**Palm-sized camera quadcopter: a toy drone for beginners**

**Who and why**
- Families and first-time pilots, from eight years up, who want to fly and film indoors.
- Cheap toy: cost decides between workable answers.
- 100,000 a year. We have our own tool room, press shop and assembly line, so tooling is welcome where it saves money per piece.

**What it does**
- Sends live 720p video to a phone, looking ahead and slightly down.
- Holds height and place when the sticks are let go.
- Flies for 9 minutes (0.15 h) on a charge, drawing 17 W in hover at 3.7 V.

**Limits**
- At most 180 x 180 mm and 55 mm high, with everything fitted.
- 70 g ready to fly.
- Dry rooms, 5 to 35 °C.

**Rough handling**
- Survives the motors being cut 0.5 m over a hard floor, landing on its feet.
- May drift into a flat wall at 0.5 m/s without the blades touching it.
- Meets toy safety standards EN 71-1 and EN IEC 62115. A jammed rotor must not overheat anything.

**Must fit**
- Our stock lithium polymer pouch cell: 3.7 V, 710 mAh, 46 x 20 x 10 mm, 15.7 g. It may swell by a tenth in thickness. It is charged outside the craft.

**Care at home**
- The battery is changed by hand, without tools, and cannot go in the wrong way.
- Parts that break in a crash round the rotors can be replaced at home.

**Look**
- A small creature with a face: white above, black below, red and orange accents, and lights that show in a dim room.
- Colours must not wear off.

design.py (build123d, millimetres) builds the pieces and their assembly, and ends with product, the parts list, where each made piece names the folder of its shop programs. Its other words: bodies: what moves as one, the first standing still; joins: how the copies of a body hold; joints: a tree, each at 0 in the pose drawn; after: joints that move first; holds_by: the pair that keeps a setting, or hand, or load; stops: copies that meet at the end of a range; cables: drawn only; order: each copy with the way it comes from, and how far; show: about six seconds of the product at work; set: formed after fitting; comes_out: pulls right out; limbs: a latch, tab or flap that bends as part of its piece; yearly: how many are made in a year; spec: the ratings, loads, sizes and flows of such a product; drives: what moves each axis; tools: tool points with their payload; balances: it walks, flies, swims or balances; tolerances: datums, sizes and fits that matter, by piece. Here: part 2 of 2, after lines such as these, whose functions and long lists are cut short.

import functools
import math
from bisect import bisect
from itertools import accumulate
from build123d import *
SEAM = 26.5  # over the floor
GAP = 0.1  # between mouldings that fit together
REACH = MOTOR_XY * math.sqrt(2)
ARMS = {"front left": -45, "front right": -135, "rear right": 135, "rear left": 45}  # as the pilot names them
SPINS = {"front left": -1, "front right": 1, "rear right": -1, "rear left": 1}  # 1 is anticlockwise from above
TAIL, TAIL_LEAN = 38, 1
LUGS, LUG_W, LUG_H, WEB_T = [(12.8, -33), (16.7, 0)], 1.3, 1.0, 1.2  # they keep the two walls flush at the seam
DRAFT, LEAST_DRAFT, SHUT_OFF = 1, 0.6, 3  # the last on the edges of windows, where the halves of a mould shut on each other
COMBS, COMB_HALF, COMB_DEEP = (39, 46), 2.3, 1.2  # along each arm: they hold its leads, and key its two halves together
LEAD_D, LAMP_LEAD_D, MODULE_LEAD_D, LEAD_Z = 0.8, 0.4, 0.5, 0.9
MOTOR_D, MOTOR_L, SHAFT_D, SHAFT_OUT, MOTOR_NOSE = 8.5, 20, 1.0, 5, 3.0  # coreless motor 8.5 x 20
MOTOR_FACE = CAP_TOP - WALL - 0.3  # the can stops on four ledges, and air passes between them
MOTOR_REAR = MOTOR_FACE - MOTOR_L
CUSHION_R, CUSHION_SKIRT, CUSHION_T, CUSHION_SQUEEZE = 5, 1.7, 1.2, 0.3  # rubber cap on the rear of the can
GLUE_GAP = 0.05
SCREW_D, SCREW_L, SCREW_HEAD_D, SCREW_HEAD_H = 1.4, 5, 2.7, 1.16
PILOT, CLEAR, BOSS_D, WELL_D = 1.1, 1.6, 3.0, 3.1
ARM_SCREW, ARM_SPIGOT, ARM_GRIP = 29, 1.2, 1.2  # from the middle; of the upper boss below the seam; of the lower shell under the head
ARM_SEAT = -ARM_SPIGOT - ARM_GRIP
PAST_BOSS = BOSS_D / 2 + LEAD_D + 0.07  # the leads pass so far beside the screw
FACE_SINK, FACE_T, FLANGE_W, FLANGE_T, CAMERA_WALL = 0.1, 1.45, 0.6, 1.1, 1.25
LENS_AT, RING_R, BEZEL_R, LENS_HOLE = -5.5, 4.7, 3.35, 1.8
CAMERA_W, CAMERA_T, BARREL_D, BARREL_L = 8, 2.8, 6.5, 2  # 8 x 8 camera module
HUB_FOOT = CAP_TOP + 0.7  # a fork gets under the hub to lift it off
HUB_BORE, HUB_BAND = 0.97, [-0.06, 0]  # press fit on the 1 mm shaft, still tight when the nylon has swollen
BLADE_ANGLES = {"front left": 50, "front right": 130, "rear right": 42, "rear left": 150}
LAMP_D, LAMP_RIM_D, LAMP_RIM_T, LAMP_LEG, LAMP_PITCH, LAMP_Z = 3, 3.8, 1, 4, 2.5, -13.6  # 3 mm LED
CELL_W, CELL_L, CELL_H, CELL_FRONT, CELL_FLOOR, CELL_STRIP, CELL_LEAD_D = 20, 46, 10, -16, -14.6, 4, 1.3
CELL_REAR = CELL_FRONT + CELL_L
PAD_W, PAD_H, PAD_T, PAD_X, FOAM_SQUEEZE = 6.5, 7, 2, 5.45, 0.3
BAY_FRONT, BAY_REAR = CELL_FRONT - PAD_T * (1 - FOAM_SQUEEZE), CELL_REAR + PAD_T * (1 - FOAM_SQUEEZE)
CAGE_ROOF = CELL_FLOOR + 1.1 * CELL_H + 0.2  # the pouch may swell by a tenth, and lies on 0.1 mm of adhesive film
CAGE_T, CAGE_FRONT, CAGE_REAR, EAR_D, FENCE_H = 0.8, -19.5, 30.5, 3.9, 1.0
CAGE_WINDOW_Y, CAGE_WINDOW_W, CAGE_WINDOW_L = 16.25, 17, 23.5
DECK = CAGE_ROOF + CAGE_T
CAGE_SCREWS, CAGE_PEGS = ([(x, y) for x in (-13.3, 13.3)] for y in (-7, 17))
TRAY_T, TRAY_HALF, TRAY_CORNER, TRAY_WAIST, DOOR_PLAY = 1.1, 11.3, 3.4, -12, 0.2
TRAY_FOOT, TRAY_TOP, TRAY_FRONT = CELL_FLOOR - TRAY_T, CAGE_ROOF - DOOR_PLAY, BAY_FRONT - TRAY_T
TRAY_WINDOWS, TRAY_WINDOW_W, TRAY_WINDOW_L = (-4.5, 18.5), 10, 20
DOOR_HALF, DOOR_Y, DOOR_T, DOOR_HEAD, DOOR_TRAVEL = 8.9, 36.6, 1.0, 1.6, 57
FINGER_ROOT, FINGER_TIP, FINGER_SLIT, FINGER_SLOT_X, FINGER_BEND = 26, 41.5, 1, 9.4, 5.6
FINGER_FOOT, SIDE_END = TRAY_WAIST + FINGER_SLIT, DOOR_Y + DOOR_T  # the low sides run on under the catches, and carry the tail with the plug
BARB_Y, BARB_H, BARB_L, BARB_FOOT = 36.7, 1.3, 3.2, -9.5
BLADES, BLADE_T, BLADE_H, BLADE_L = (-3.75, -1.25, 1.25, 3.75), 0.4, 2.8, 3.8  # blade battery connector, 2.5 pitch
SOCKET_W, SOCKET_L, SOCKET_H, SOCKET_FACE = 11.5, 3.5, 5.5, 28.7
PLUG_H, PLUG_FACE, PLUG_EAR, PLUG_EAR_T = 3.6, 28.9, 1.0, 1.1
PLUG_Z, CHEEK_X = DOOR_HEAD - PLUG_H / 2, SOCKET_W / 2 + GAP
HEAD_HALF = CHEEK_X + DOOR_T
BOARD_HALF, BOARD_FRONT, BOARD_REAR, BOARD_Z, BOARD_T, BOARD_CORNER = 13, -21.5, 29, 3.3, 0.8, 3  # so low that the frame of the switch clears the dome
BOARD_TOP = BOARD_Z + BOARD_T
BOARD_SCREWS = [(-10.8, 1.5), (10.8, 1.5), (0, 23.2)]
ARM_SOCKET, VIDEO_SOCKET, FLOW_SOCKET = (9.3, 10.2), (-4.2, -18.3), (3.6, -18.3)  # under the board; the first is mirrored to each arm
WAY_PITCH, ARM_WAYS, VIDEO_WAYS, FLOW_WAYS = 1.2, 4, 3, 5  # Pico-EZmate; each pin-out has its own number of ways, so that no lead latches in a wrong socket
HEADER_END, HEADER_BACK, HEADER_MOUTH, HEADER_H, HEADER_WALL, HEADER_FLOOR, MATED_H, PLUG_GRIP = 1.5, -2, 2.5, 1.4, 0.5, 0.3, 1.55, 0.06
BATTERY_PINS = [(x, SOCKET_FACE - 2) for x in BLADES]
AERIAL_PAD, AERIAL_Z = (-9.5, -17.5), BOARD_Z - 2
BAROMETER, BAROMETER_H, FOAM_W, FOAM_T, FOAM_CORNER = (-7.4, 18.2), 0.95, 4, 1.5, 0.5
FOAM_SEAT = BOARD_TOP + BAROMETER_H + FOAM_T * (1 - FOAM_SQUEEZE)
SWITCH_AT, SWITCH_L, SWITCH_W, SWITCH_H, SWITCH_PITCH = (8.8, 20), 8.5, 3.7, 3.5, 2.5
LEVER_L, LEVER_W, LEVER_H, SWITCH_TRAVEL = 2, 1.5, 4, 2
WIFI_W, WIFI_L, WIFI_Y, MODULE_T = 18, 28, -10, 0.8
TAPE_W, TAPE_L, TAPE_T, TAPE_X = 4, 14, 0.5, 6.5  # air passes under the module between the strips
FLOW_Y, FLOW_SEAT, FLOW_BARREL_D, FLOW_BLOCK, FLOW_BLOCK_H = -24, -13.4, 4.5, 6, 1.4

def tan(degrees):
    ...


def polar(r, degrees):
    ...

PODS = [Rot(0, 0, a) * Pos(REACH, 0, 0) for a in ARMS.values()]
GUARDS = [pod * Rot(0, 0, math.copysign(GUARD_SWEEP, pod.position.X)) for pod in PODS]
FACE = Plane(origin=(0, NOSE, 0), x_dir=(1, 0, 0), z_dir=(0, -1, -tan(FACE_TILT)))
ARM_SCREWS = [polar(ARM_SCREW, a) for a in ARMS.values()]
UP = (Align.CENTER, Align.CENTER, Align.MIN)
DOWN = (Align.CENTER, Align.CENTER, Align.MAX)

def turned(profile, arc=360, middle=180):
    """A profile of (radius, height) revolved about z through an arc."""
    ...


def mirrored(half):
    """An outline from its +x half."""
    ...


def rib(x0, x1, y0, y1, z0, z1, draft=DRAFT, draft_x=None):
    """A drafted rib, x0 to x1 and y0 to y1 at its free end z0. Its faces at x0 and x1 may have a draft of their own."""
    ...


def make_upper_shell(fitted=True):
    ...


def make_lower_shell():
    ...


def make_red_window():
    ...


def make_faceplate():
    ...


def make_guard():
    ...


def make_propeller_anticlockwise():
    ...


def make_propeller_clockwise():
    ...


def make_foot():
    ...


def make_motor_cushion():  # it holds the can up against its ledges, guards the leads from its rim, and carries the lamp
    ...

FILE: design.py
def make_battery_cage():  # the roof of the bay, and the deck of the Wi-Fi module
    fence = WIFI_W / 2 + GAP
    with BuildPart() as cage:
        with BuildSketch(Plane.XY.offset(CAGE_ROOF)):
            with Locations((0, (CAGE_FRONT + CAGE_REAR) / 2)):
                RectangleRounded(2 * (fence + WEB_T), CAGE_REAR - CAGE_FRONT, 0.5)
            with Locations(*[(0, y) for x, y in CAGE_SCREWS + CAGE_PEGS if x > 0]):
                SlotOverall(2 * CAGE_SCREWS[1][0] + EAR_D, EAR_D)
            with Locations((0, CAGE_WINDOW_Y)):  # it is shut under the module, and shields the cell from its heat
                RectangleRounded(CAGE_WINDOW_W, CAGE_WINDOW_L, 2, mode=Mode.SUBTRACT)
            with Locations((0, CAGE_FRONT)):  # a notch lets the air in
                RectangleRounded(2 * TAPE_X - TAPE_W, 7, 2, mode=Mode.SUBTRACT)
            with Locations(*CAGE_SCREWS, *CAGE_PEGS):
                Circle(CLEAR / 2, mode=Mode.SUBTRACT)
        extrude(amount=CAGE_T)
        chamfer(cage.edges().group_by(Axis.Y)[-1].sort_by(Axis.Z)[0], 0.45)
        with BuildSketch(Plane.XY.offset(DECK)):  # two fences stiffen it and place the module
            with Locations(*[(side * (fence + WEB_T / 2), (CAGE_FRONT + CAGE_REAR) / 2) for side in (-1, 1)]):
                Rectangle(WEB_T, CAGE_REAR - CAGE_FRONT - 2)
        extrude(amount=FENCE_H)
    return cage.part


def tray_body(inset):
    """The trough of the drawer, so far inside its skin. Its round front leads it into the mouth."""
    foot, rear = TRAY_FOOT + inset, FINGER_TIP + 8
    with BuildPart() as trough:
        with BuildSketch(Plane.XY.offset(foot)):
            with Locations((0, (TRAY_FRONT + rear) / 2)):
                RectangleRounded(2 * (TRAY_HALF - inset), rear - TRAY_FRONT - 2 * inset, TRAY_CORNER + 0.2 - inset)
        extrude(amount=TRAY_TOP - foot + inset, taper=-LEAST_DRAFT)
        fillet(trough.edges().group_by(Axis.Z)[0], TRAY_CORNER - inset)
    return trough.part


def tray_waist():
    """The sides are low in the middle, where air reaches the cell."""
    with BuildPart() as waist:
        with BuildSketch(Plane.YZ):
            Polygon((CELL_FRONT + 5, TRAY_WAIST), (FINGER_ROOT - 8.5, TRAY_WAIST), (FINGER_ROOT - 4, TRAY_TOP + 1), (CELL_FRONT + 1, TRAY_TOP + 1), align=None)
        extrude(amount=TRAY_HALF + 2, both=True)
    return waist.part


def under_fingers(higher=0.0):
    """The room under the tips of the catches, behind the low sides."""
    lean = higher * tan(SHUT_OFF)
    return [rib(side * (FINGER_SLOT_X + lean), side * (TRAY_HALF + 3), SIDE_END + lean, FINGER_TIP + 10, FINGER_FOOT + higher, TRAY_FOOT - 1, SHUT_OFF) for side in (-1, 1)]


def finger_slit(start, end):
    """The round-ended slit that parts a catch from the low side under it, from x = start to end."""
    length = SIDE_END + FINGER_SLIT - FINGER_ROOT
    with BuildPart() as slit:
        with BuildSketch(Plane.YZ.offset(start)):
            with Locations((FINGER_ROOT + length / 2, TRAY_WAIST + FINGER_SLIT / 2)):
                SlotOverall(length, FINGER_SLIT)
        extrude(amount=end - start)
    return slit.part


def make_battery_door():
    flank, seat = TRAY_HALF + (TRAY_TOP - TRAY_FOOT) * tan(LEAST_DRAFT), DOOR_HEAD - PLUG_H
    with BuildPart() as tail:  # rear wall, cheeks for the plug, and the plate that shuts the mouth
        for side in (-1, 1):
            add(rib(side * (PAD_X - PAD_W / 2), side * TRAY_HALF, BAY_REAR + GAP, BAY_REAR + GAP + DOOR_T, TRAY_TOP, TRAY_FOOT, LEAST_DRAFT))
            add(rib(side * CHEEK_X, side * HEAD_HALF, BAY_REAR + 3 * GAP, DOOR_Y + DOOR_T / 2, DOOR_HEAD, TRAY_FOOT, LEAST_DRAFT))
        add(rib(-TRAY_HALF, TRAY_HALF, DOOR_Y, DOOR_Y + DOOR_T, TRAY_TOP, TRAY_FOOT, LEAST_DRAFT))
        add([rib(side * (DOOR_HALF + GAP), side * (TRAY_HALF + 1), CELL_REAR, TAIL, TRAY_WAIST, 0, LEAST_DRAFT) for side in (-1, 1)], mode=Mode.SUBTRACT)  # the catches bend in here
        add(rib(-HEAD_HALF, HEAD_HALF, DOOR_Y + GAP, DOOR_Y + DOOR_T - 0.07, DOOR_HEAD, TRAY_TOP - 0.1, LEAST_DRAFT))
        add(rib(-HEAD_HALF - 1, HEAD_HALF + 1, DOOR_Y - PLUG_EAR_T - GAP, DOOR_Y, seat, DOOR_HEAD + 1), mode=Mode.SUBTRACT)  # the ears of the plug drop in here
        add(tray_body(TRAY_T / 2).fuse(rib(-TRAY_HALF, TRAY_HALF, CELL_REAR, TAIL + 1, DOOR_HEAD + 1, TRAY_TOP - 1)), mode=Mode.INTERSECT)
    with BuildPart() as barbs:  # each side ends in a spring: its barb catches behind the tail, and leans as the edge of the mouth does
        with BuildSketch(Plane.XY.offset(TRAY_TOP)):
            Polygon((flank - 0.4, BARB_Y - BARB_L - 1.2), (flank + BARB_H, BARB_Y - 0.5), (flank + BARB_H, BARB_Y), (flank - 0.4, BARB_Y), align=None)
        extrude(amount=TRAY_TOP - BARB_FOOT, dir=(-tan(SHUT_OFF), -tan(LEAST_DRAFT), -1))
        mirror(about=Plane.YZ)
    with BuildPart() as door:
        add(tray_body(0))
        add(tray_body(TRAY_T), mode=Mode.SUBTRACT)
        split(bisect_by=Plane.XZ.offset(-FINGER_TIP), keep=Keep.TOP)
        add(tray_waist(), mode=Mode.SUBTRACT)
        add(finger_slit(-TRAY_HALF - 1, TRAY_HALF + 1), mode=Mode.SUBTRACT)
        with BuildSketch(Plane.XY.offset(CELL_FLOOR + 2)):
            with Locations(*[(0, y) for y in TRAY_WINDOWS]):
                RectangleRounded(TRAY_WINDOW_W, TRAY_WINDOW_L, 2)
            with Locations((0, (BAY_REAR + DOOR_T + DOOR_Y) / 2)):
                RectangleRounded(TRAY_WINDOW_W, 3, 1)
            with Locations((0, DOOR_Y + DOOR_T + 0.15)):
                Rectangle(2 * TRAY_HALF, 10, align=(Align.CENTER, Align.MIN))
        extrude(amount=-4, mode=Mode.SUBTRACT)
        add(barbs.part)
        with BuildSketch(Plane.XY.offset(TRAY_TOP)):  # a pinch on these beads frees the barbs
            with Locations((flank, FINGER_TIP - 1)):
                Circle(0.7)
            mirror(about=Plane.YZ)
        extrude(amount=TRAY_TOP - BARB_FOOT, dir=(0, 0, -1), taper=LEAST_DRAFT)
        add(tail.part)
        add(under_fingers(), mode=Mode.SUBTRACT)
        roots = door.edges().filter_by_position(Axis.Z, CELL_FLOOR - GAP, TRAY_WAIST - GAP).filter_by_position(Axis.Y, CELL_REAR, DOOR_Y)
        fillet([e for e in roots if e.center().Y < BAY_REAR + GAP or abs(e.center().X) > HEAD_HALF], TRAY_T / 2)  # where the tail stands on floor and sides
    return door.part


def arm_side(point, arm):
    """A point in plan at the rear left arm, mirrored to another."""
    x, y = polar(1, ARMS[arm])
    return point[0] * math.copysign(1, x), point[1] * math.copysign(1, y)


SWITCH_PINS = [(SWITCH_AT[0], SWITCH_AT[1] + k * SWITCH_PITCH) for k in (-1, 0, 1)]
BOARD_HOLES = {"screw": (CLEAR, BOARD_SCREWS), "battery": (1.0, BATTERY_PINS), "switch": (0.9, SWITCH_PINS), "aerial": (0.5, [AERIAL_PAD])}
HEADERS = {  # place, and the heading that the leads leave on
    **{arm: (arm_side(ARM_SOCKET, arm), 0 if abs(a) < 90 else 180) for arm, a in ARMS.items()}, "video": (VIDEO_SOCKET, 90), "flow": (FLOW_SOCKET, 90)}


def make_flight_board():
    with BuildPart() as board:
        with BuildSketch():
            with Locations((0, (BOARD_FRONT + BOARD_REAR) / 2)):
                RectangleRounded(2 * BOARD_HALF, BOARD_REAR - BOARD_FRONT, BOARD_CORNER)
            for d, places in BOARD_HOLES.values():
                with Locations(*places):
                    Circle(d / 2, mode=Mode.SUBTRACT)
        extrude(amount=BOARD_T)
    return board.part


def make_barometer():  # LGA-8 package 2.5 x 2
    with BuildPart() as chip:
        Box(2.5, 2, BAROMETER_H, align=UP)
        with Locations((0.7, 0.5, BAROMETER_H)):
            Hole(0.15, 0.2)
    return chip.part


def make_barometer_foam():  # keeps rotor wash off the barometer
    with BuildPart() as foam:
        with BuildSketch():
            RectangleRounded(FOAM_W, FOAM_W, FOAM_CORNER)
        extrude(amount=FOAM_T)
    return foam.part


def make_battery_pad():
    with BuildPart() as pad:
        with BuildSketch():
            RectangleRounded(PAD_W, PAD_H, FOAM_CORNER)
        extrude(amount=PAD_T)
    return pad.part


def make_foam_tape():
    with BuildPart() as tape:
        with BuildSketch():
            RectangleRounded(TAPE_W, TAPE_L, FOAM_CORNER)
        extrude(amount=TAPE_T)
    return tape.part


def make_motor():
    with BuildPart() as can:
        Cylinder(MOTOR_D / 2, MOTOR_L, align=DOWN)
        fillet(can.edges().group_by(Axis.Z)[-1], 0.4)
        Cylinder(MOTOR_NOSE / 2, 0.5, align=UP)
        with Locations((0, 0, -MOTOR_L)):
            Cylinder(MOTOR_D / 2 - 0.5, 0.8, mode=Mode.SUBTRACT)  # the brush cap lies inside the rim
        with Locations((0, 0, 0.5)):
            Hole(SHAFT_D / 2 + 0.03, MOTOR_L - 1.5)
    return can.part


def make_motor_shaft():
    with BuildPart() as shaft:
        with Locations((0, 0, SHAFT_OUT)):
            Cylinder(SHAFT_D / 2, SHAFT_OUT + MOTOR_L - 3, align=DOWN)
        chamfer(shaft.edges().group_by(Axis.Z)[-1], 0.1)
    return shaft.part


def make_lamp():
    with BuildPart() as lamp:
        Cylinder(LAMP_RIM_D / 2, LAMP_RIM_T, align=UP)
        Cylinder(LAMP_D / 2, 5.16, align=UP)
        fillet(lamp.edges().group_by(Axis.Z)[-1], LAMP_D / 2 - 0.1)
        with GridLocations(LAMP_PITCH, 1, 2, 1):
            Box(0.5, 0.5, LAMP_LEG, align=DOWN)
    return lamp.part


def make_screw():
    with BuildPart() as screw:
        add(turned([(0, -SCREW_L), (0.15, -SCREW_L), (SCREW_D / 2, 1.12 - SCREW_L), (SCREW_D / 2, 0), (SCREW_HEAD_D / 2, 0), (SCREW_HEAD_D / 2, SCREW_HEAD_H), (0, SCREW_HEAD_H)]))
        fillet(screw.edges().group_by(Axis.Z)[-1], 0.5)
        with Locations((0, 0, SCREW_HEAD_H)):
            Box(1.5, 0.35, 1.4, mode=Mode.SUBTRACT)
            Box(0.35, 1.5, 1.4, mode=Mode.SUBTRACT)
    return screw.part


def make_battery():  # its origin is at the front of its underside
    with BuildPart() as cell:
        with BuildSketch(Plane.XZ):
            RectangleRounded(CELL_W, CELL_H, 2.5, align=(Align.CENTER, Align.MIN))
        extrude(amount=CELL_L - CELL_STRIP, dir=(0, 1, 0))
        fillet(cell.faces().sort_by(Axis.Y)[0].edges(), 1)
        with BuildSketch(Plane.XZ.offset(CELL_STRIP - CELL_L)):  # protection strip under its tape
            with Locations((0, CELL_H / 2)):
                RectangleRounded(CELL_W - 1.5, CELL_H - 3, 1.5)
        extrude(amount=CELL_STRIP, dir=(0, 1, 0))
    return cell.part


def make_battery_socket():  # its origin is on its face, level with the middle of its blades
    seat = BOARD_Z - PLUG_Z
    with BuildPart() as socket:
        with Locations((0, 0, seat)):
            Box(SOCKET_W, SOCKET_L, SOCKET_H, align=(Align.CENTER, Align.MAX, Align.MAX))
        with BuildSketch(Plane.XY.offset(-BLADE_H / 2)):
            with Locations(*[(x, 0) for x in BLADES]):
                Polygon(*mirrored([(BLADE_T / 2, 0), (BLADE_T / 2, BLADE_L - 0.5), (0.05, BLADE_L)]), align=None)
        extrude(amount=BLADE_H)
        with Locations(*[(x, y - SOCKET_FACE, seat) for x, y in BATTERY_PINS]):
            Box(BLADE_T, 0.8, BOARD_T + 1, align=UP)
    return socket.part


def make_battery_plug():  # its origin is in the middle of its face
    length = DOOR_Y - GLUE_GAP - PLUG_FACE
    with BuildPart() as plug:
        with BuildSketch(Plane.XY.offset(-PLUG_H / 2)):
            Rectangle(SOCKET_W, length, align=(Align.CENTER, Align.MIN))
            with Locations((0, length)):
                Rectangle(SOCKET_W + 2 * PLUG_EAR, PLUG_EAR_T, align=(Align.CENTER, Align.MAX))
            with Locations(*[(x, 0) for x in BLADES]):  # a funnel leads each blade between two sprung contacts
                Polygon(*mirrored([(0.95, 0), (0.4, 0.7), (0.4, 1.2), (BLADE_T / 2, 1.8), (BLADE_T / 2, 2.6), (0.4, 3), (0.4, BLADE_L + 0.3)]), align=None, mode=Mode.SUBTRACT)
        extrude(amount=PLUG_H)
    return plug.part


def contacts(ways):
    """Where the contacts of a plug lie, from its middle."""
    return [(k - (ways - 1) / 2) * WAY_PITCH for k in range(ways)]


def header_width(ways):
    return (ways - 1) * WAY_PITCH + 2 * HEADER_END


def plug_outline(ways, tight=0.0):
    """One bevelled corner keys the plug."""
    back, width = HEADER_BACK + HEADER_WALL, header_width(ways)
    with BuildSketch() as outline:
        with Locations((back, 0)):
            Rectangle(HEADER_MOUTH - back - HEADER_WALL, width - 2 * HEADER_WALL + tight, align=(Align.MIN, Align.CENTER))
        chamfer(outline.vertices().group_by(Axis.X)[0].sort_by(Axis.Y)[0], 0.7)
        with Locations((HEADER_MOUTH, 0)):
            Rectangle(1, width - 4 * HEADER_WALL, align=(Align.MAX, Align.CENTER))
    return outline.sketch


def header(ways):
    """A board socket. The plug is pushed in along -z, and its leads leave toward +x."""
    with BuildPart() as socket:
        with Locations((HEADER_BACK, 0, 0)):
            Box(HEADER_MOUTH - HEADER_BACK, header_width(ways), HEADER_H, align=(Align.MIN, Align.CENTER, Align.MIN))
        with BuildSketch(Plane.XY.offset(HEADER_FLOOR)):
            add(plug_outline(ways))
        extrude(amount=HEADER_H, mode=Mode.SUBTRACT)
    return socket.part


def crimp_plug(ways):
    with BuildPart() as plug:
        with BuildSketch(Plane.XY.offset(HEADER_FLOOR)):
            add(plug_outline(ways, PLUG_GRIP))
        extrude(amount=MATED_H - HEADER_FLOOR)
        chamfer(plug.edges().group_by(Axis.Z)[0], 0.2)
    return plug.part


def make_lead_socket():
    return header(ARM_WAYS)


def make_lead_plug():
    return crimp_plug(ARM_WAYS)


def make_video_socket():
    return header(VIDEO_WAYS)


def make_video_plug():
    return crimp_plug(VIDEO_WAYS)


def make_flow_socket():
    return header(FLOW_WAYS)


def make_flow_plug():
    return crimp_plug(FLOW_WAYS)


def make_camera():  # its origin is at the front of the lens barrel
    with BuildPart() as camera:
        Cylinder(BARREL_D / 2, BARREL_L, align=DOWN)
        with Locations((0, 0, -BARREL_L)):
            Box(CAMERA_W, CAMERA_W, CAMERA_T, align=DOWN)
        Cylinder(LENS_HOLE / 2 - GAP, FACE_T - 0.1, align=UP)
        fillet(camera.edges().group_by(Axis.Z)[-1], 0.55)
    return camera.part


def make_wifi_module():
    with BuildPart() as module:
        with BuildSketch():
            RectangleRounded(WIFI_W, WIFI_L, 1)
        extrude(amount=MODULE_T)
        with Locations((1.5, 0, MODULE_T)):
            Box(12, 13, 1.8, align=UP)  # shield over the video chip
        with Locations((0, 1.75 - WIFI_L / 2, MODULE_T)):
            Box(12, 3.5, 1.2, align=UP)  # ribbon socket
        with Locations((4.5, 10.2, MODULE_T)):
            Box(5, 4, 1.5, align=UP)  # flash memory
    return module.part


def make_flow_module():  # its origin is on the shoulder that it rests on
    with BuildPart() as module:
        Cylinder(FLOW_BARREL_D / 2, 2.8, align=DOWN)
        chamfer(module.edges().group_by(Axis.Z)[0], 0.3)
        Box(FLOW_BLOCK, FLOW_BLOCK, FLOW_BLOCK_H, align=UP)
        with Locations((0, 0, FLOW_BLOCK_H)):
            Box(12, 10, MODULE_T, align=UP)
        with Locations((0, -1.5, FLOW_BLOCK_H + MODULE_T)):
            Box(4, 4, 0.8, align=UP)
    return module.part


def make_switch():
    with BuildPart() as body:
        Box(SWITCH_L - 0.4, SWITCH_W - 0.4, SWITCH_H, align=UP)
        with Locations((0, 0, 0.8)):
            Box(SWITCH_L, SWITCH_W, SWITCH_H - 0.8, align=UP)  # steel frame folded round the base
        with Locations((0, 0, SWITCH_H)):
            Box(LEVER_L + SWITCH_TRAVEL + 0.2, LEVER_W + 0.2, 2, mode=Mode.SUBTRACT)
        with GridLocations(SWITCH_PITCH, 1, 3, 1):
            Box(0.6, 0.4, 3.2, align=DOWN)
    return body.part


def make_switch_lever():  # in the off position
    with BuildPart() as lever:
        with Locations((-SWITCH_TRAVEL / 2, 0, SWITCH_H - 0.95)):
            Box(LEVER_L, LEVER_W, LEVER_H + 0.95, align=UP)
    return lever.part


def lead(d, finish, *corners, body="frame"):
    """A wire along straight runs, with a bend of over three diameters at each corner."""
    corners = [Vector(c) + Vector(0, 0, SEAM) for c in corners]
    ways = [(b - a).normalized() for a, b in zip(corners, corners[1:])]
    stations = [(corners[0], ways[0])]
    for corner, before, after in zip(corners[1:], ways, ways[1:]):
        reach = 3.3 * d * tan(before.get_angle(after) / 2)
        stations += [(corner - before * reach, before), (corner + after * reach, after)]
    stations.append((corners[-1], ways[-1]))
    stations = [s for s, following in zip(stations, stations[1:]) if (s[0] - following[0]).length > 0.3] + stations[-1:]
    return {"d": d, "finish": finish, "through": [[body, [round(v, 2) for v in p], [round(v, 3) for v in way]] for p, way in stations]}


def arm_leads(arm):
    """Two motor leads and two lamp wires: out of the cushion, up beside the can, through the combs and past the screw to one plug."""
    def at(along, across, z):
        return *arm_side(((along + across) / math.sqrt(2), (along - across) / math.sqrt(2)), arm), z

    def run(rise, beside, across, z, way):
        x, y = ARM_SOCKET
        return [at(rise, beside, z), at(COMBS[1] + 3, across, z), at(COMBS[0] - 2, across, z), at(ARM_SCREW + 2.5, PAST_BOSS + across, z), at(ARM_SCREW - 2.5, PAST_BOSS + across, z),
                (*arm_side((x + HEADER_MOUTH + 1.8, y + way), arm), HEADER_Z), (*arm_side((x + HEADER_MOUTH, y + way), arm), HEADER_Z)]

    cap, dip, legs, rise = MOTOR_REAR + 0.4, MOTOR_REAR - 2.3, LAMP_Z + LAMP_LEG - 1, REACH - CUSHION_R - 0.5
    colours = ("red pvc", "blue pvc") if SPINS[arm] < 0 else ("black pvc", "white pvc")
    motor = [lead(LEAD_D, colour, at(REACH, side * 1.4, cap), at(REACH, side * 1.4, dip), at(rise, side * 0.45, dip), *run(rise, side * 0.45, side * LEAD_D / 2, LEAD_Z, way))
             for colour, side, way in zip(colours, (1, -1), contacts(ARM_WAYS)[1:3])]
    lamp = [lead(LAMP_LEAD_D, "grey ptfe", at(REACH + leg, 0, legs - 0.2), at(REACH - 2.6, side * 1.8, legs + 0.6), at(rise + GAP, side * 1.3, legs + 0.6),
                 *run(rise + GAP, side * 1.3, side * 0.25, LEAD_Z + 0.7, way))
            for leg, side, way in zip((-LAMP_PITCH / 2, LAMP_PITCH / 2), (1, -1), contacts(ARM_WAYS)[::3])]
    return motor + lamp


def cell_lead(colour, x):
    """From the protection strip up to the plug. Both are fast in the drawer, so it never bends in use."""
    rise, middle = CELL_REAR + 4.4, CELL_FLOOR + CELL_H / 2
    return lead(CELL_LEAD_D, colour, (x, CELL_REAR, middle), (x, rise, middle), (x, rise, DOOR_HEAD - PLUG_H), body="door")


def module_lead(colour, socket, way, y, z):
    """From a module in the belly aft, and folded back to its plug: over 80 mm, so that it is plugged with the shells lying nose to nose."""
    x, over, fold = socket[0] + way, WIFI_TOP + 2.2, BOARD_SCREWS[2][1] - 1.8
    pad = x - math.copysign(0.4, x)
    return lead(MODULE_LEAD_D, colour, (pad, y, z), (pad, y, over), (x, WIFI_Y + WIFI_L / 2 + 1, over), (x, fold - 8, DECK + 1.5), (x, fold, DECK + 1.5), (x, fold, HEADER_Z), (x, socket[1] + HEADER_MOUTH, HEADER_Z))


AIR = Pos(0, 0, SEAM)
CAMERA_AT = FACE.location * Pos(0, LENS_AT, -FACE_SINK - FACE_T)
WIFI_TOP, FLOW_TOP = DECK + TAPE_T + MODULE_T, FLOW_SEAT + FLOW_BLOCK_H + MODULE_T
HEADER_Z = BOARD_Z - (HEADER_FLOOR + MATED_H) / 2
HEADER_PLACES = {name: Pos(*at, BOARD_Z) * Rot(0, 0, heading) * Rot(180, 0, 0) for name, (at, heading) in HEADERS.items()}
PAD_PLACES = [Pos(x, y, CELL_FLOOR + CELL_H / 2 + 0.3) * Rot(turn, 0, 0) for y, turn in ((BAY_FRONT, -90), (BAY_REAR, 90)) for x in (-PAD_X, PAD_X)]

if __name__ == "__main__":
    guard, foot, lamp, motor, shaft, screw, tape = make_guard(), make_foot(), make_lamp(), make_motor(), make_motor_shaft(), make_screw(), make_foam_tape()
    clockwise, anticlockwise = make_propeller_clockwise(), make_propeller_anticlockwise()
    cushion, pad, lead_socket, lead_plug = make_motor_cushion(), make_battery_pad(), make_lead_socket(), make_lead_plug()
    rotors = {arm: AIR * Pos(*polar(REACH, a)) * Rot(0, 0, BLADE_ANGLES[arm]) for arm, a in ARMS.items()}

    assembly = Compound(children=[
        AIR * make_upper_shell(),  # Upper shell-1
        AIR * make_lower_shell(),  # Lower shell-1
        AIR * make_red_window(),  # Red window-1
        AIR * FACE.location * make_faceplate(),  # Faceplate-1
        *[AIR * place * guard for place in GUARDS],  # Guard
        *[AIR * pod * foot for pod in PODS],  # Foot
        *[rotors[arm] * clockwise for arm in ARMS if SPINS[arm] < 0],  # Clockwise propeller
        *[rotors[arm] * anticlockwise for arm in ARMS if SPINS[arm] > 0],  # Anticlockwise propeller
        *[AIR * pod * Pos(0, 0, MOTOR_FACE) * motor for pod in PODS],  # Motor
        *[AIR * pod * Pos(0, 0, MOTOR_FACE) * shaft for pod in PODS],  # Motor shaft
        *[AIR * pod * cushion for pod in PODS],  # Motor cushion
        *[AIR * pod * Pos(0, 0, LAMP_Z) * Rot(180, 0, 0) * lamp for pod in PODS],  # Lamp
        AIR * make_battery_cage(),  # Battery cage-1
        AIR * make_battery_door(),  # Battery door-1
        *[AIR * place * pad for place in PAD_PLACES],  # Battery pad
        AIR * Pos(0, CELL_FRONT, CELL_FLOOR) * make_battery(),  # Battery-1
        AIR * Pos(0, PLUG_FACE, PLUG_Z) * make_battery_plug(),  # Battery plug-1
        AIR * Pos(0, SOCKET_FACE, PLUG_Z) * make_battery_socket(),  # Battery socket-1
        *[AIR * HEADER_PLACES[arm] * lead_socket for arm in ARMS],  # Lead socket
        *[AIR * HEADER_PLACES[arm] * lead_plug for arm in ARMS],  # Lead plug
        AIR * HEADER_PLACES["video"] * make_video_socket(),  # Video socket-1
        AIR * HEADER_PLACES["video"] * make_video_plug(),  # Video plug-1
        AIR * HEADER_PLACES["flow"] * make_flow_socket(),  # Flow socket-1
        AIR * HEADER_PLACES["flow"] * make_flow_plug(),  # Flow plug-1
        AIR * Pos(0, 0, BOARD_Z) * make_flight_board(),  # Flight board-1
        AIR * Pos(*BAROMETER, BOARD_TOP) * make_barometer(),  # Barometer-1
        AIR * Pos(*BAROMETER, FOAM_SEAT - FOAM_T) * make_barometer_foam(),  # Barometer foam-1
        AIR * Pos(*SWITCH_AT, BOARD_TOP) * Rot(0, 0, -90) * make_switch(),  # Power switch-1
        AIR * Pos(*SWITCH_AT, BOARD_TOP) * Rot(0, 0, -90) * make_switch_lever(),  # Switch lever-1
        AIR * CAMERA_AT * make_camera(),  # Camera-1
        AIR * Pos(0, WIFI_Y, DECK + TAPE_T) * make_wifi_module(),  # WiFi module-1
        *[AIR * Pos(x, WIFI_Y, DECK) * tape for x in (-TAPE_X, TAPE_X)],  # Foam tape
        AIR * Pos(0, FLOW_Y, FLOW_SEAT) * make_flow_module(),  # Flow module-1
        *[AIR * Pos(x, y, BOARD_Z) * Rot(180, 0, 0) * screw for x, y in BOARD_SCREWS],  # Screw
        *[AIR * Pos(x, y, DECK) * screw for x, y in CAGE_SCREWS],  # Screw
        *[AIR * Pos(x, y, ARM_SEAT) * Rot(180, 0, 0) * screw for x, y in ARM_SCREWS],  # Screw
    ])

FOUR = range(1, 5)
PROPELLERS = dict(zip(ARMS, ("Clockwise propeller-1", "Anticlockwise propeller-1", "Clockwise propeller-2", "Anticlockwise propeller-2")))
MOTOR_NAME = "coreless motor 8.5 x 20, shaft 1, 3.7 V, 46000 rpm"
SWITCH_NAME = "slide switch SPDT, 8.5 x 3.7, 2 mm travel, lever 4"
ABOVE, BELOW, AFT = [0, 0, 1], [0, 0, -1], [0, 1, 0]
CATCHES, FINGER_X = {"left catch": 1, "right catch": -1}, TRAY_HALF - TRAY_T / 2
CAMERA_BACK = (CAMERA_AT * Pos(0, 0, -BARREL_L - CAMERA_T)).position
RIBBON_END = Vector(0, WIFI_Y - WIFI_L / 2, WIFI_TOP + 0.6)


def copies(name, numbers=FOUR):
    return [f"{name}-{n}" for n in numbers]


SOCKETS, PLUGS = ([*copies(f"Lead {half}"), f"Video {half}-1", f"Flow {half}-1"] for half in ("socket", "plug"))


def spin(seconds, turns, yaw=0):
    return {"move": {f"{arm} rotor": 360 * (SPINS[arm] * turns + yaw) for arm in ARMS}, "seconds": seconds, "steady": True}


product = {
    "name": "Palm-sized camera quadcopter",
    "yearly": 100000,
    "balances": True,
    "pieces": {
        "Upper shell": {"folder": "upper_shell", "material": "ABS", "finish": "#ece8ee plastic", "set": True},  # its two pegs are headed; the motors crush its ribs later
        "Lower shell": {"folder": "lower_shell", "material": "ABS", "finish": "black plastic"},
        "Red window": {"folder": "red_window", "material": "PC", "finish": "#6e0f18 plastic"},
        "Faceplate": {"folder": "faceplate", "material": "ABS", "finish": "black plastic"},
        "Guard": {"folder": "guard", "material": "PA6", "finish": "black plastic"},
        "Foot": {"folder": "foot", "material": "PC", "finish": "#ee4a28 plastic"},
        "Clockwise propeller": {"folder": "propeller_clockwise", "material": "PA6", "finish": "black plastic"},
        "Anticlockwise propeller": {"folder": "propeller_anticlockwise", "material": "PA6", "finish": "black plastic"},
        "Battery cage": {"folder": "battery_cage", "material": "ABS", "finish": "black plastic"},
        "Battery door": {"folder": "battery_door", "material": "ABS", "finish": "black plastic"},
        "Motor cushion": {"folder": "motor_cushion", "material": "silicone", "finish": "white silicone"},
        "Flight board": {"folder": "flight_board", "material": "FR4", "finish": "green plastic"},
        "Barometer foam": {"folder": "barometer_foam", "material": "foam", "finish": "dark grey foam"},
        "Battery pad": {"folder": "battery_pad", "material": "foam", "finish": "black foam"},
        "Foam tape": {"folder": "foam_tape", "material": "foam", "finish": "white foam"},
        "Motor": {"bought": MOTOR_NAME, "material": "steel, nickel plated", "finish": "nickel", "grams": 5.47},  # ordered with 70 mm leads
        "Motor shaft": {"bought": MOTOR_NAME, "material": "stainless steel", "finish": "steel", "grams": 0.18},
        "Lamp": {"bought": "LED 3", "finish": "clear"},
        "Battery": {"bought": "lithium polymer pouch cell 3.7 V 710 mAh 25C, 46 x 20 x 10, with protection board and thermistor", "material": "foil pouch, lithium polymer", "finish": "silver foil", "grams": 15.7},
        "Battery plug": {"bought": "blade battery plug, 4 sprung contacts at 2.5 pitch, 10 A each, two to a pole", "material": "PA6", "finish": "black plastic", "grams": 0.45},
        "Battery socket": {"bought": "blade battery socket for the board, 4 blades at 2.5 pitch, 10 A each, two to a pole", "material": "PA6", "finish": "black plastic", "grams": 0.45},
        "Lead socket": {"bought": "Pico-EZmate board socket, 4 ways at 1.2 pitch, 3 A on two of them", "material": "PA6", "finish": "black plastic", "grams": 0.04},
        "Lead plug": {"bought": "Pico-EZmate keyed crimp plug, 4 ways at 1.2 pitch, 3 A on two of them", "material": "PA6", "finish": "white plastic", "grams": 0.03},
        "Video socket": {"bought": "Pico-EZmate board socket, 3 ways at 1.2 pitch", "material": "PA6", "finish": "black plastic", "grams": 0.033},
        "Video plug": {"bought": "Pico-EZmate keyed crimp plug, 3 ways at 1.2 pitch", "material": "PA6", "finish": "white plastic", "grams": 0.024},
        "Flow socket": {"bought": "Pico-EZmate board socket, 5 ways at 1.2 pitch", "material": "PA6", "finish": "black plastic", "grams": 0.047},
        "Flow plug": {"bought": "Pico-EZmate keyed crimp plug, 5 ways at 1.2 pitch", "material": "PA6", "finish": "white plastic", "grams": 0.036},
        "Barometer": {"bought": "BMP280 pressure sensor, LGA-8, 3 V", "material": "nickel silver", "finish": "nickel", "grams": 0.01},
        "Power switch": {"bought": SWITCH_NAME, "material": "zinc steel", "finish": "zinc steel", "grams": 0.24},
        "Switch lever": {"bought": SWITCH_NAME, "material": "pom", "finish": "black plastic", "grams": 0.04},
        "Camera": {"bought": "720p camera module 8 x 8 with lens and ribbon", "material": "PC", "finish": "black plastic", "grams": 0.6},
        "WiFi module": {"bought": "2.4 GHz Wi-Fi video module 18 x 28, 3.7 V 1 W", "material": "FR4", "finish": "#b3202a plastic", "grams": 2.6},
        "Flow module": {"bought": "optical flow sensor module 12 x 10 with lens, I2C, 3 V 0.05 W", "material": "FR4", "finish": "black plastic", "grams": 0.6},
        "Screw": {"bought": "TAPPING 1.4x5"},
    },
    "bodies": {
        "frame": [],
        **{f"{arm} rotor": [f"Motor shaft-{n}", PROPELLERS[arm]] for n, arm in zip(FOUR, ARMS)},
        "door": ["Battery door-1", "Battery-1", "Battery plug-1", *copies("Battery pad")],
        "lever": ["Switch lever-1"],
    },
    "joins": [
        ["Red window-1", "Upper shell-1", "stake"],
        ["Lower shell-1", "Upper shell-1", "snap"],
        *[[f"Guard-{n}", "Upper shell-1", "snap"] for n in FOUR],
        *[[f"Motor-{n}", "Upper shell-1", "press"] for n in FOUR],
        *[[PROPELLERS[arm], f"Motor shaft-{n}", "press"] for n, arm in zip(FOUR, ARMS)],
        *[[f"{held}-{n}", f"Motor cushion-{n}", "press"] for n in FOUR for held in ("Motor", "Lamp")],
        *[[f"Foot-{n}", "Lower shell-1", "glue"] for n in FOUR],
        ["Battery cage-1", "Lower shell-1", "glue"],  # its rear ears on their pegs
        ["Faceplate-1", "Lower shell-1", "glue"],  # round its flange
        ["Camera-1", "Faceplate-1", "glue"],
        ["Flow module-1", "Lower shell-1", "glue"],
        *[[tape_copy, other, "glue"] for tape_copy in copies("Foam tape", (1, 2)) for other in ("Battery cage-1", "WiFi module-1")],
        *[[held, "Battery door-1", "glue"] for held in (*copies("Battery pad"), "Battery-1", "Battery plug-1")],  # the cell by adhesive film on the floor
        *[[*pair, "press"] for pair in zip(PLUGS, SOCKETS)],  # its friction lock
        *[[socket_copy, "Flight board-1", "solder"] for socket_copy in ("Battery socket-1", *SOCKETS)],
        ["Power switch-1", "Flight board-1", "solder"],
        ["Barometer-1", "Flight board-1", "solder"],
        ["Barometer foam-1", "Upper shell-1", "glue"],
    ],
    "joints": [
        *[{"name": f"{arm} rotor", "type": "hinge", "on": "frame", "moves": f"{arm} rotor", "at": [*polar(REACH, a), SEAM + MOTOR_FACE], "axis": ABOVE} for arm, a in ARMS.items()],
        {"name": "door", "type": "slide", "on": "frame", "moves": "door", "at": [0, DOOR_Y, SEAM + TRAY_WAIST], "axis": AFT, "range": [0, DOOR_TRAVEL], "comes_out": True,
         "after": {name: FINGER_BEND for name in CATCHES}, "holds_by": ["left catch", "Lower shell-1"]},  # the right catch holds as well
        {"name": "switch", "type": "slide", "on": "frame", "moves": "lever", "at": [*SWITCH_AT, SEAM + BOARD_TOP + SWITCH_H], "axis": [0, -1, 0], "range": [0, SWITCH_TRAVEL],
         "holds_by": ["Switch lever-1", "Power switch-1"]},
    ],
    "limbs": [{"name": name, "of": "Battery door-1", "box": [[side * FINGER_X - TRAY_T - (side < 0) * BARB_H, FINGER_ROOT, FINGER_FOOT - FINGER_SLIT / 2], [side * FINGER_X + TRAY_T + (side > 0) * BARB_H, FINGER_TIP + 1, TRAY_TOP + 1]],
               "at": [side * FINGER_X, FINGER_ROOT, SEAM + (FINGER_FOOT + TRAY_TOP) / 2], "axis": [0, 0, side], "range": [0, FINGER_BEND]} for name, side in CATCHES.items()],
    "stops": [{"joint": "door", "at": 0, "between": ["Battery door-1", "Lower shell-1"]}],
    "drives": [{"joint": f"{arm} rotor", "by": [f"Motor-{n}", f"Motor shaft-{n}"], "rated": 0.0011, "peak": 0.003, "speed": 30500 * 6, "brake": False} for n, arm in zip(FOUR, ARMS)],
    "tools": [{"on": "Camera-1", "at": list((AIR * CAMERA_AT).position), "payload_kg": 0}],
    # Rails: VBAT, 3.7 V from the cell by its protection board and the blade connector (20 A) to J1: 4.5 A in hover, 10 A at full throttle, 16 A while all four spin up.
    #   +3V9 from the step-up converter U5, behind the 1 A fuse F1 and the load switch Q6, 0.37 A: Wi-Fi module (J2, three ways, with a one-wire serial link), lamps and regulator. It holds while the cell sags to 2.5 V.
    #   +3V0 from the regulator U6, 0.07 A: processor U1, gyro U2, barometer U3, radio U4, shunt amplifiers U7 to U10 and flow module (J3, five ways, with I2C and its motion signal).
    # Motors: each 1.5 A in hover and 2.4 A at full throttle, from VBAT by two leads through its arm to its plug, J4 to J7. Q1 to Q4 (20 A) switch them,
    #   each with a 3 A freewheel diode and a 10 milliohm shunt. The processor reads each shunt through an amplifier, at 0.5 V an ampere, while the switch is on: it limits a motor to 4 A, and stops all four if one stays for 0.2 s over a limit that falls in step with the throttle, from 3 A at full.
    # Lamps: each by two wires through its arm to the same plug, switched together by Q5.
    # Camera: by its ribbon from the Wi-Fi module. Aerials: a wire on TP1, and one on the Wi-Fi module.
    # Stop: the power switch opens Q6, which unpowers the processor, and pull-downs then hold all four gates off. There are no brakes or encoders.
    "cables": [
        *[wire for arm in ARMS for wire in arm_leads(arm)],
        *[cell_lead(colour, x) for colour, x in zip(("black silicone", "red silicone"), BLADES[1:3])],
        *[module_lead(colour, VIDEO_SOCKET, way, WIFI_Y - 8.5, WIFI_TOP) for colour, way in zip(("red pvc", "black pvc", "yellow pvc"), contacts(VIDEO_WAYS))],
        *[module_lead(colour, FLOW_SOCKET, way, FLOW_Y - 4.3, FLOW_TOP) for colour, way in zip(("red pvc", "black pvc", "green pvc", "white pvc", "blue pvc"), contacts(FLOW_WAYS))],
        lead(0.3, "amber polyimide", CAMERA_BACK, CAMERA_BACK - FACE.z_dir * 2, RIBBON_END - Vector(0, 2.5, 0), RIBBON_END),
        lead(0.5, "white pvc", (*AERIAL_PAD, BOARD_Z), (*AERIAL_PAD, AERIAL_Z), (AERIAL_PAD[0], -32, AERIAL_Z), (6, -32, AERIAL_Z)),
        lead(0.5, "grey pvc", (-7.8, -14, WIFI_TOP), (-7.8, -14, 0.8), (-13.2, -3, 0.8), (-13.2, 12, -10)),
    ],
    "order": [
        {"put": ["Upper shell-1"]},
        {"put": ["Red window-1"], "from": BELOW, "travel": 25},
        {"put": ["Barometer foam-1"], "from": BELOW, "travel": 20},
        {"group": "board", "steps": [
            {"put": ["Flight board-1"]},
            {"put": ["Barometer-1"], "from": ABOVE, "travel": 10},  # it is reflowed together with the other parts of the board
            {"put": SOCKETS, "from": BELOW, "travel": 10},  # so are these
            {"put": ["Battery socket-1"], "from": BELOW, "travel": 10},
            {"put": ["Power switch-1", "Switch lever-1"], "from": ABOVE, "travel": 10}]},
        {"put": ["@board"], "from": BELOW, "travel": 25},
        {"put": copies("Screw", (1, 2, 3)), "from": BELOW, "travel": 15},
        *[step for n in FOUR for step in (  # motor, cushion, lamp and plug are wired as one loom, and all of it stays in the upper shell
            {"group": f"cushion {n}", "steps": [{"put": [f"Motor cushion-{n}"]}, {"put": [f"Lamp-{n}"], "from": ABOVE, "travel": 15}]},
            {"put": [f"Motor-{n}", f"Motor shaft-{n}"], "from": BELOW, "travel": 25},
            {"put": [f"@cushion {n}"], "from": BELOW, "travel": 10})],
        {"put": copies("Lead plug"), "from": BELOW, "travel": 15},  # then the leads are pressed into the combs
        {"group": "nose", "steps": [
            {"put": ["Faceplate-1"]},
            {"put": ["Camera-1"], "from": list(-FACE.z_dir), "travel": 12}]},
        {"group": "bay", "steps": [
            {"put": ["Battery cage-1"]},
            {"put": copies("Foam tape", (1, 2)), "from": ABOVE, "travel": 12},
            {"put": ["WiFi module-1"], "from": ABOVE, "travel": 12}]},
        {"group": "belly", "steps": [
            {"put": ["Lower shell-1"]},
            {"put": copies("Foot"), "from": BELOW, "travel": 10},
            {"put": ["Flow module-1"], "from": ABOVE, "travel": 25},
            {"put": ["@bay"], "from": ABOVE, "travel": 20},
            {"put": copies("Screw", (4, 5)), "from": ABOVE, "travel": 22},
            {"put": ["@nose"], "from": list(FACE.y_dir), "travel": 22}]},
        {"put": ["Video plug-1", "Flow plug-1"], "from": BELOW, "travel": 15},  # on the long leads of the two modules, while the belly lies ahead of the nose
        {"put": ["@belly"], "from": BELOW, "travel": 25},
        {"put": copies("Screw", range(6, 10)), "from": BELOW, "travel": 32},
        {"put": copies("Guard"), "from": ABOVE, "travel": 25},
        {"put": list(PROPELLERS.values()), "from": ABOVE, "travel": 15},
        {"group": "drawer", "steps": [
            {"put": ["Battery door-1"]},
            {"put": copies("Battery pad"), "from": ABOVE, "travel": 20},
            {"put": ["Battery-1"], "from": ABOVE, "travel": 20},
            {"put": ["Battery plug-1"], "from": ABOVE, "travel": 8}]},  # it comes on the leads of the cell, and the two drop in together
        {"put": ["@drawer"], "from": AFT, "travel": 62},
    ],
    "show": [
        {"move": {"switch": SWITCH_TRAVEL}, "seconds": 0.5},
        {"light": True, "seconds": 0.5},
        spin(1, 1), spin(1.5, 5), spin(1.5, 10, yaw=1), spin(1, 13),
    ],
    "tolerances": {f"{hand} propeller": {"features": [{"at": [0, 0, (HUB_FOOT + MOTOR_FACE + SHAFT_OUT) / 2], "d": HUB_BORE, "size": HUB_BAND}]} for hand in ("Clockwise", "Anticlockwise")},
    "spec": {"size": [160, 160, 49], "grams": 70, "volts": 3.7, "watts": 17, "run_hours": 0.15},
}
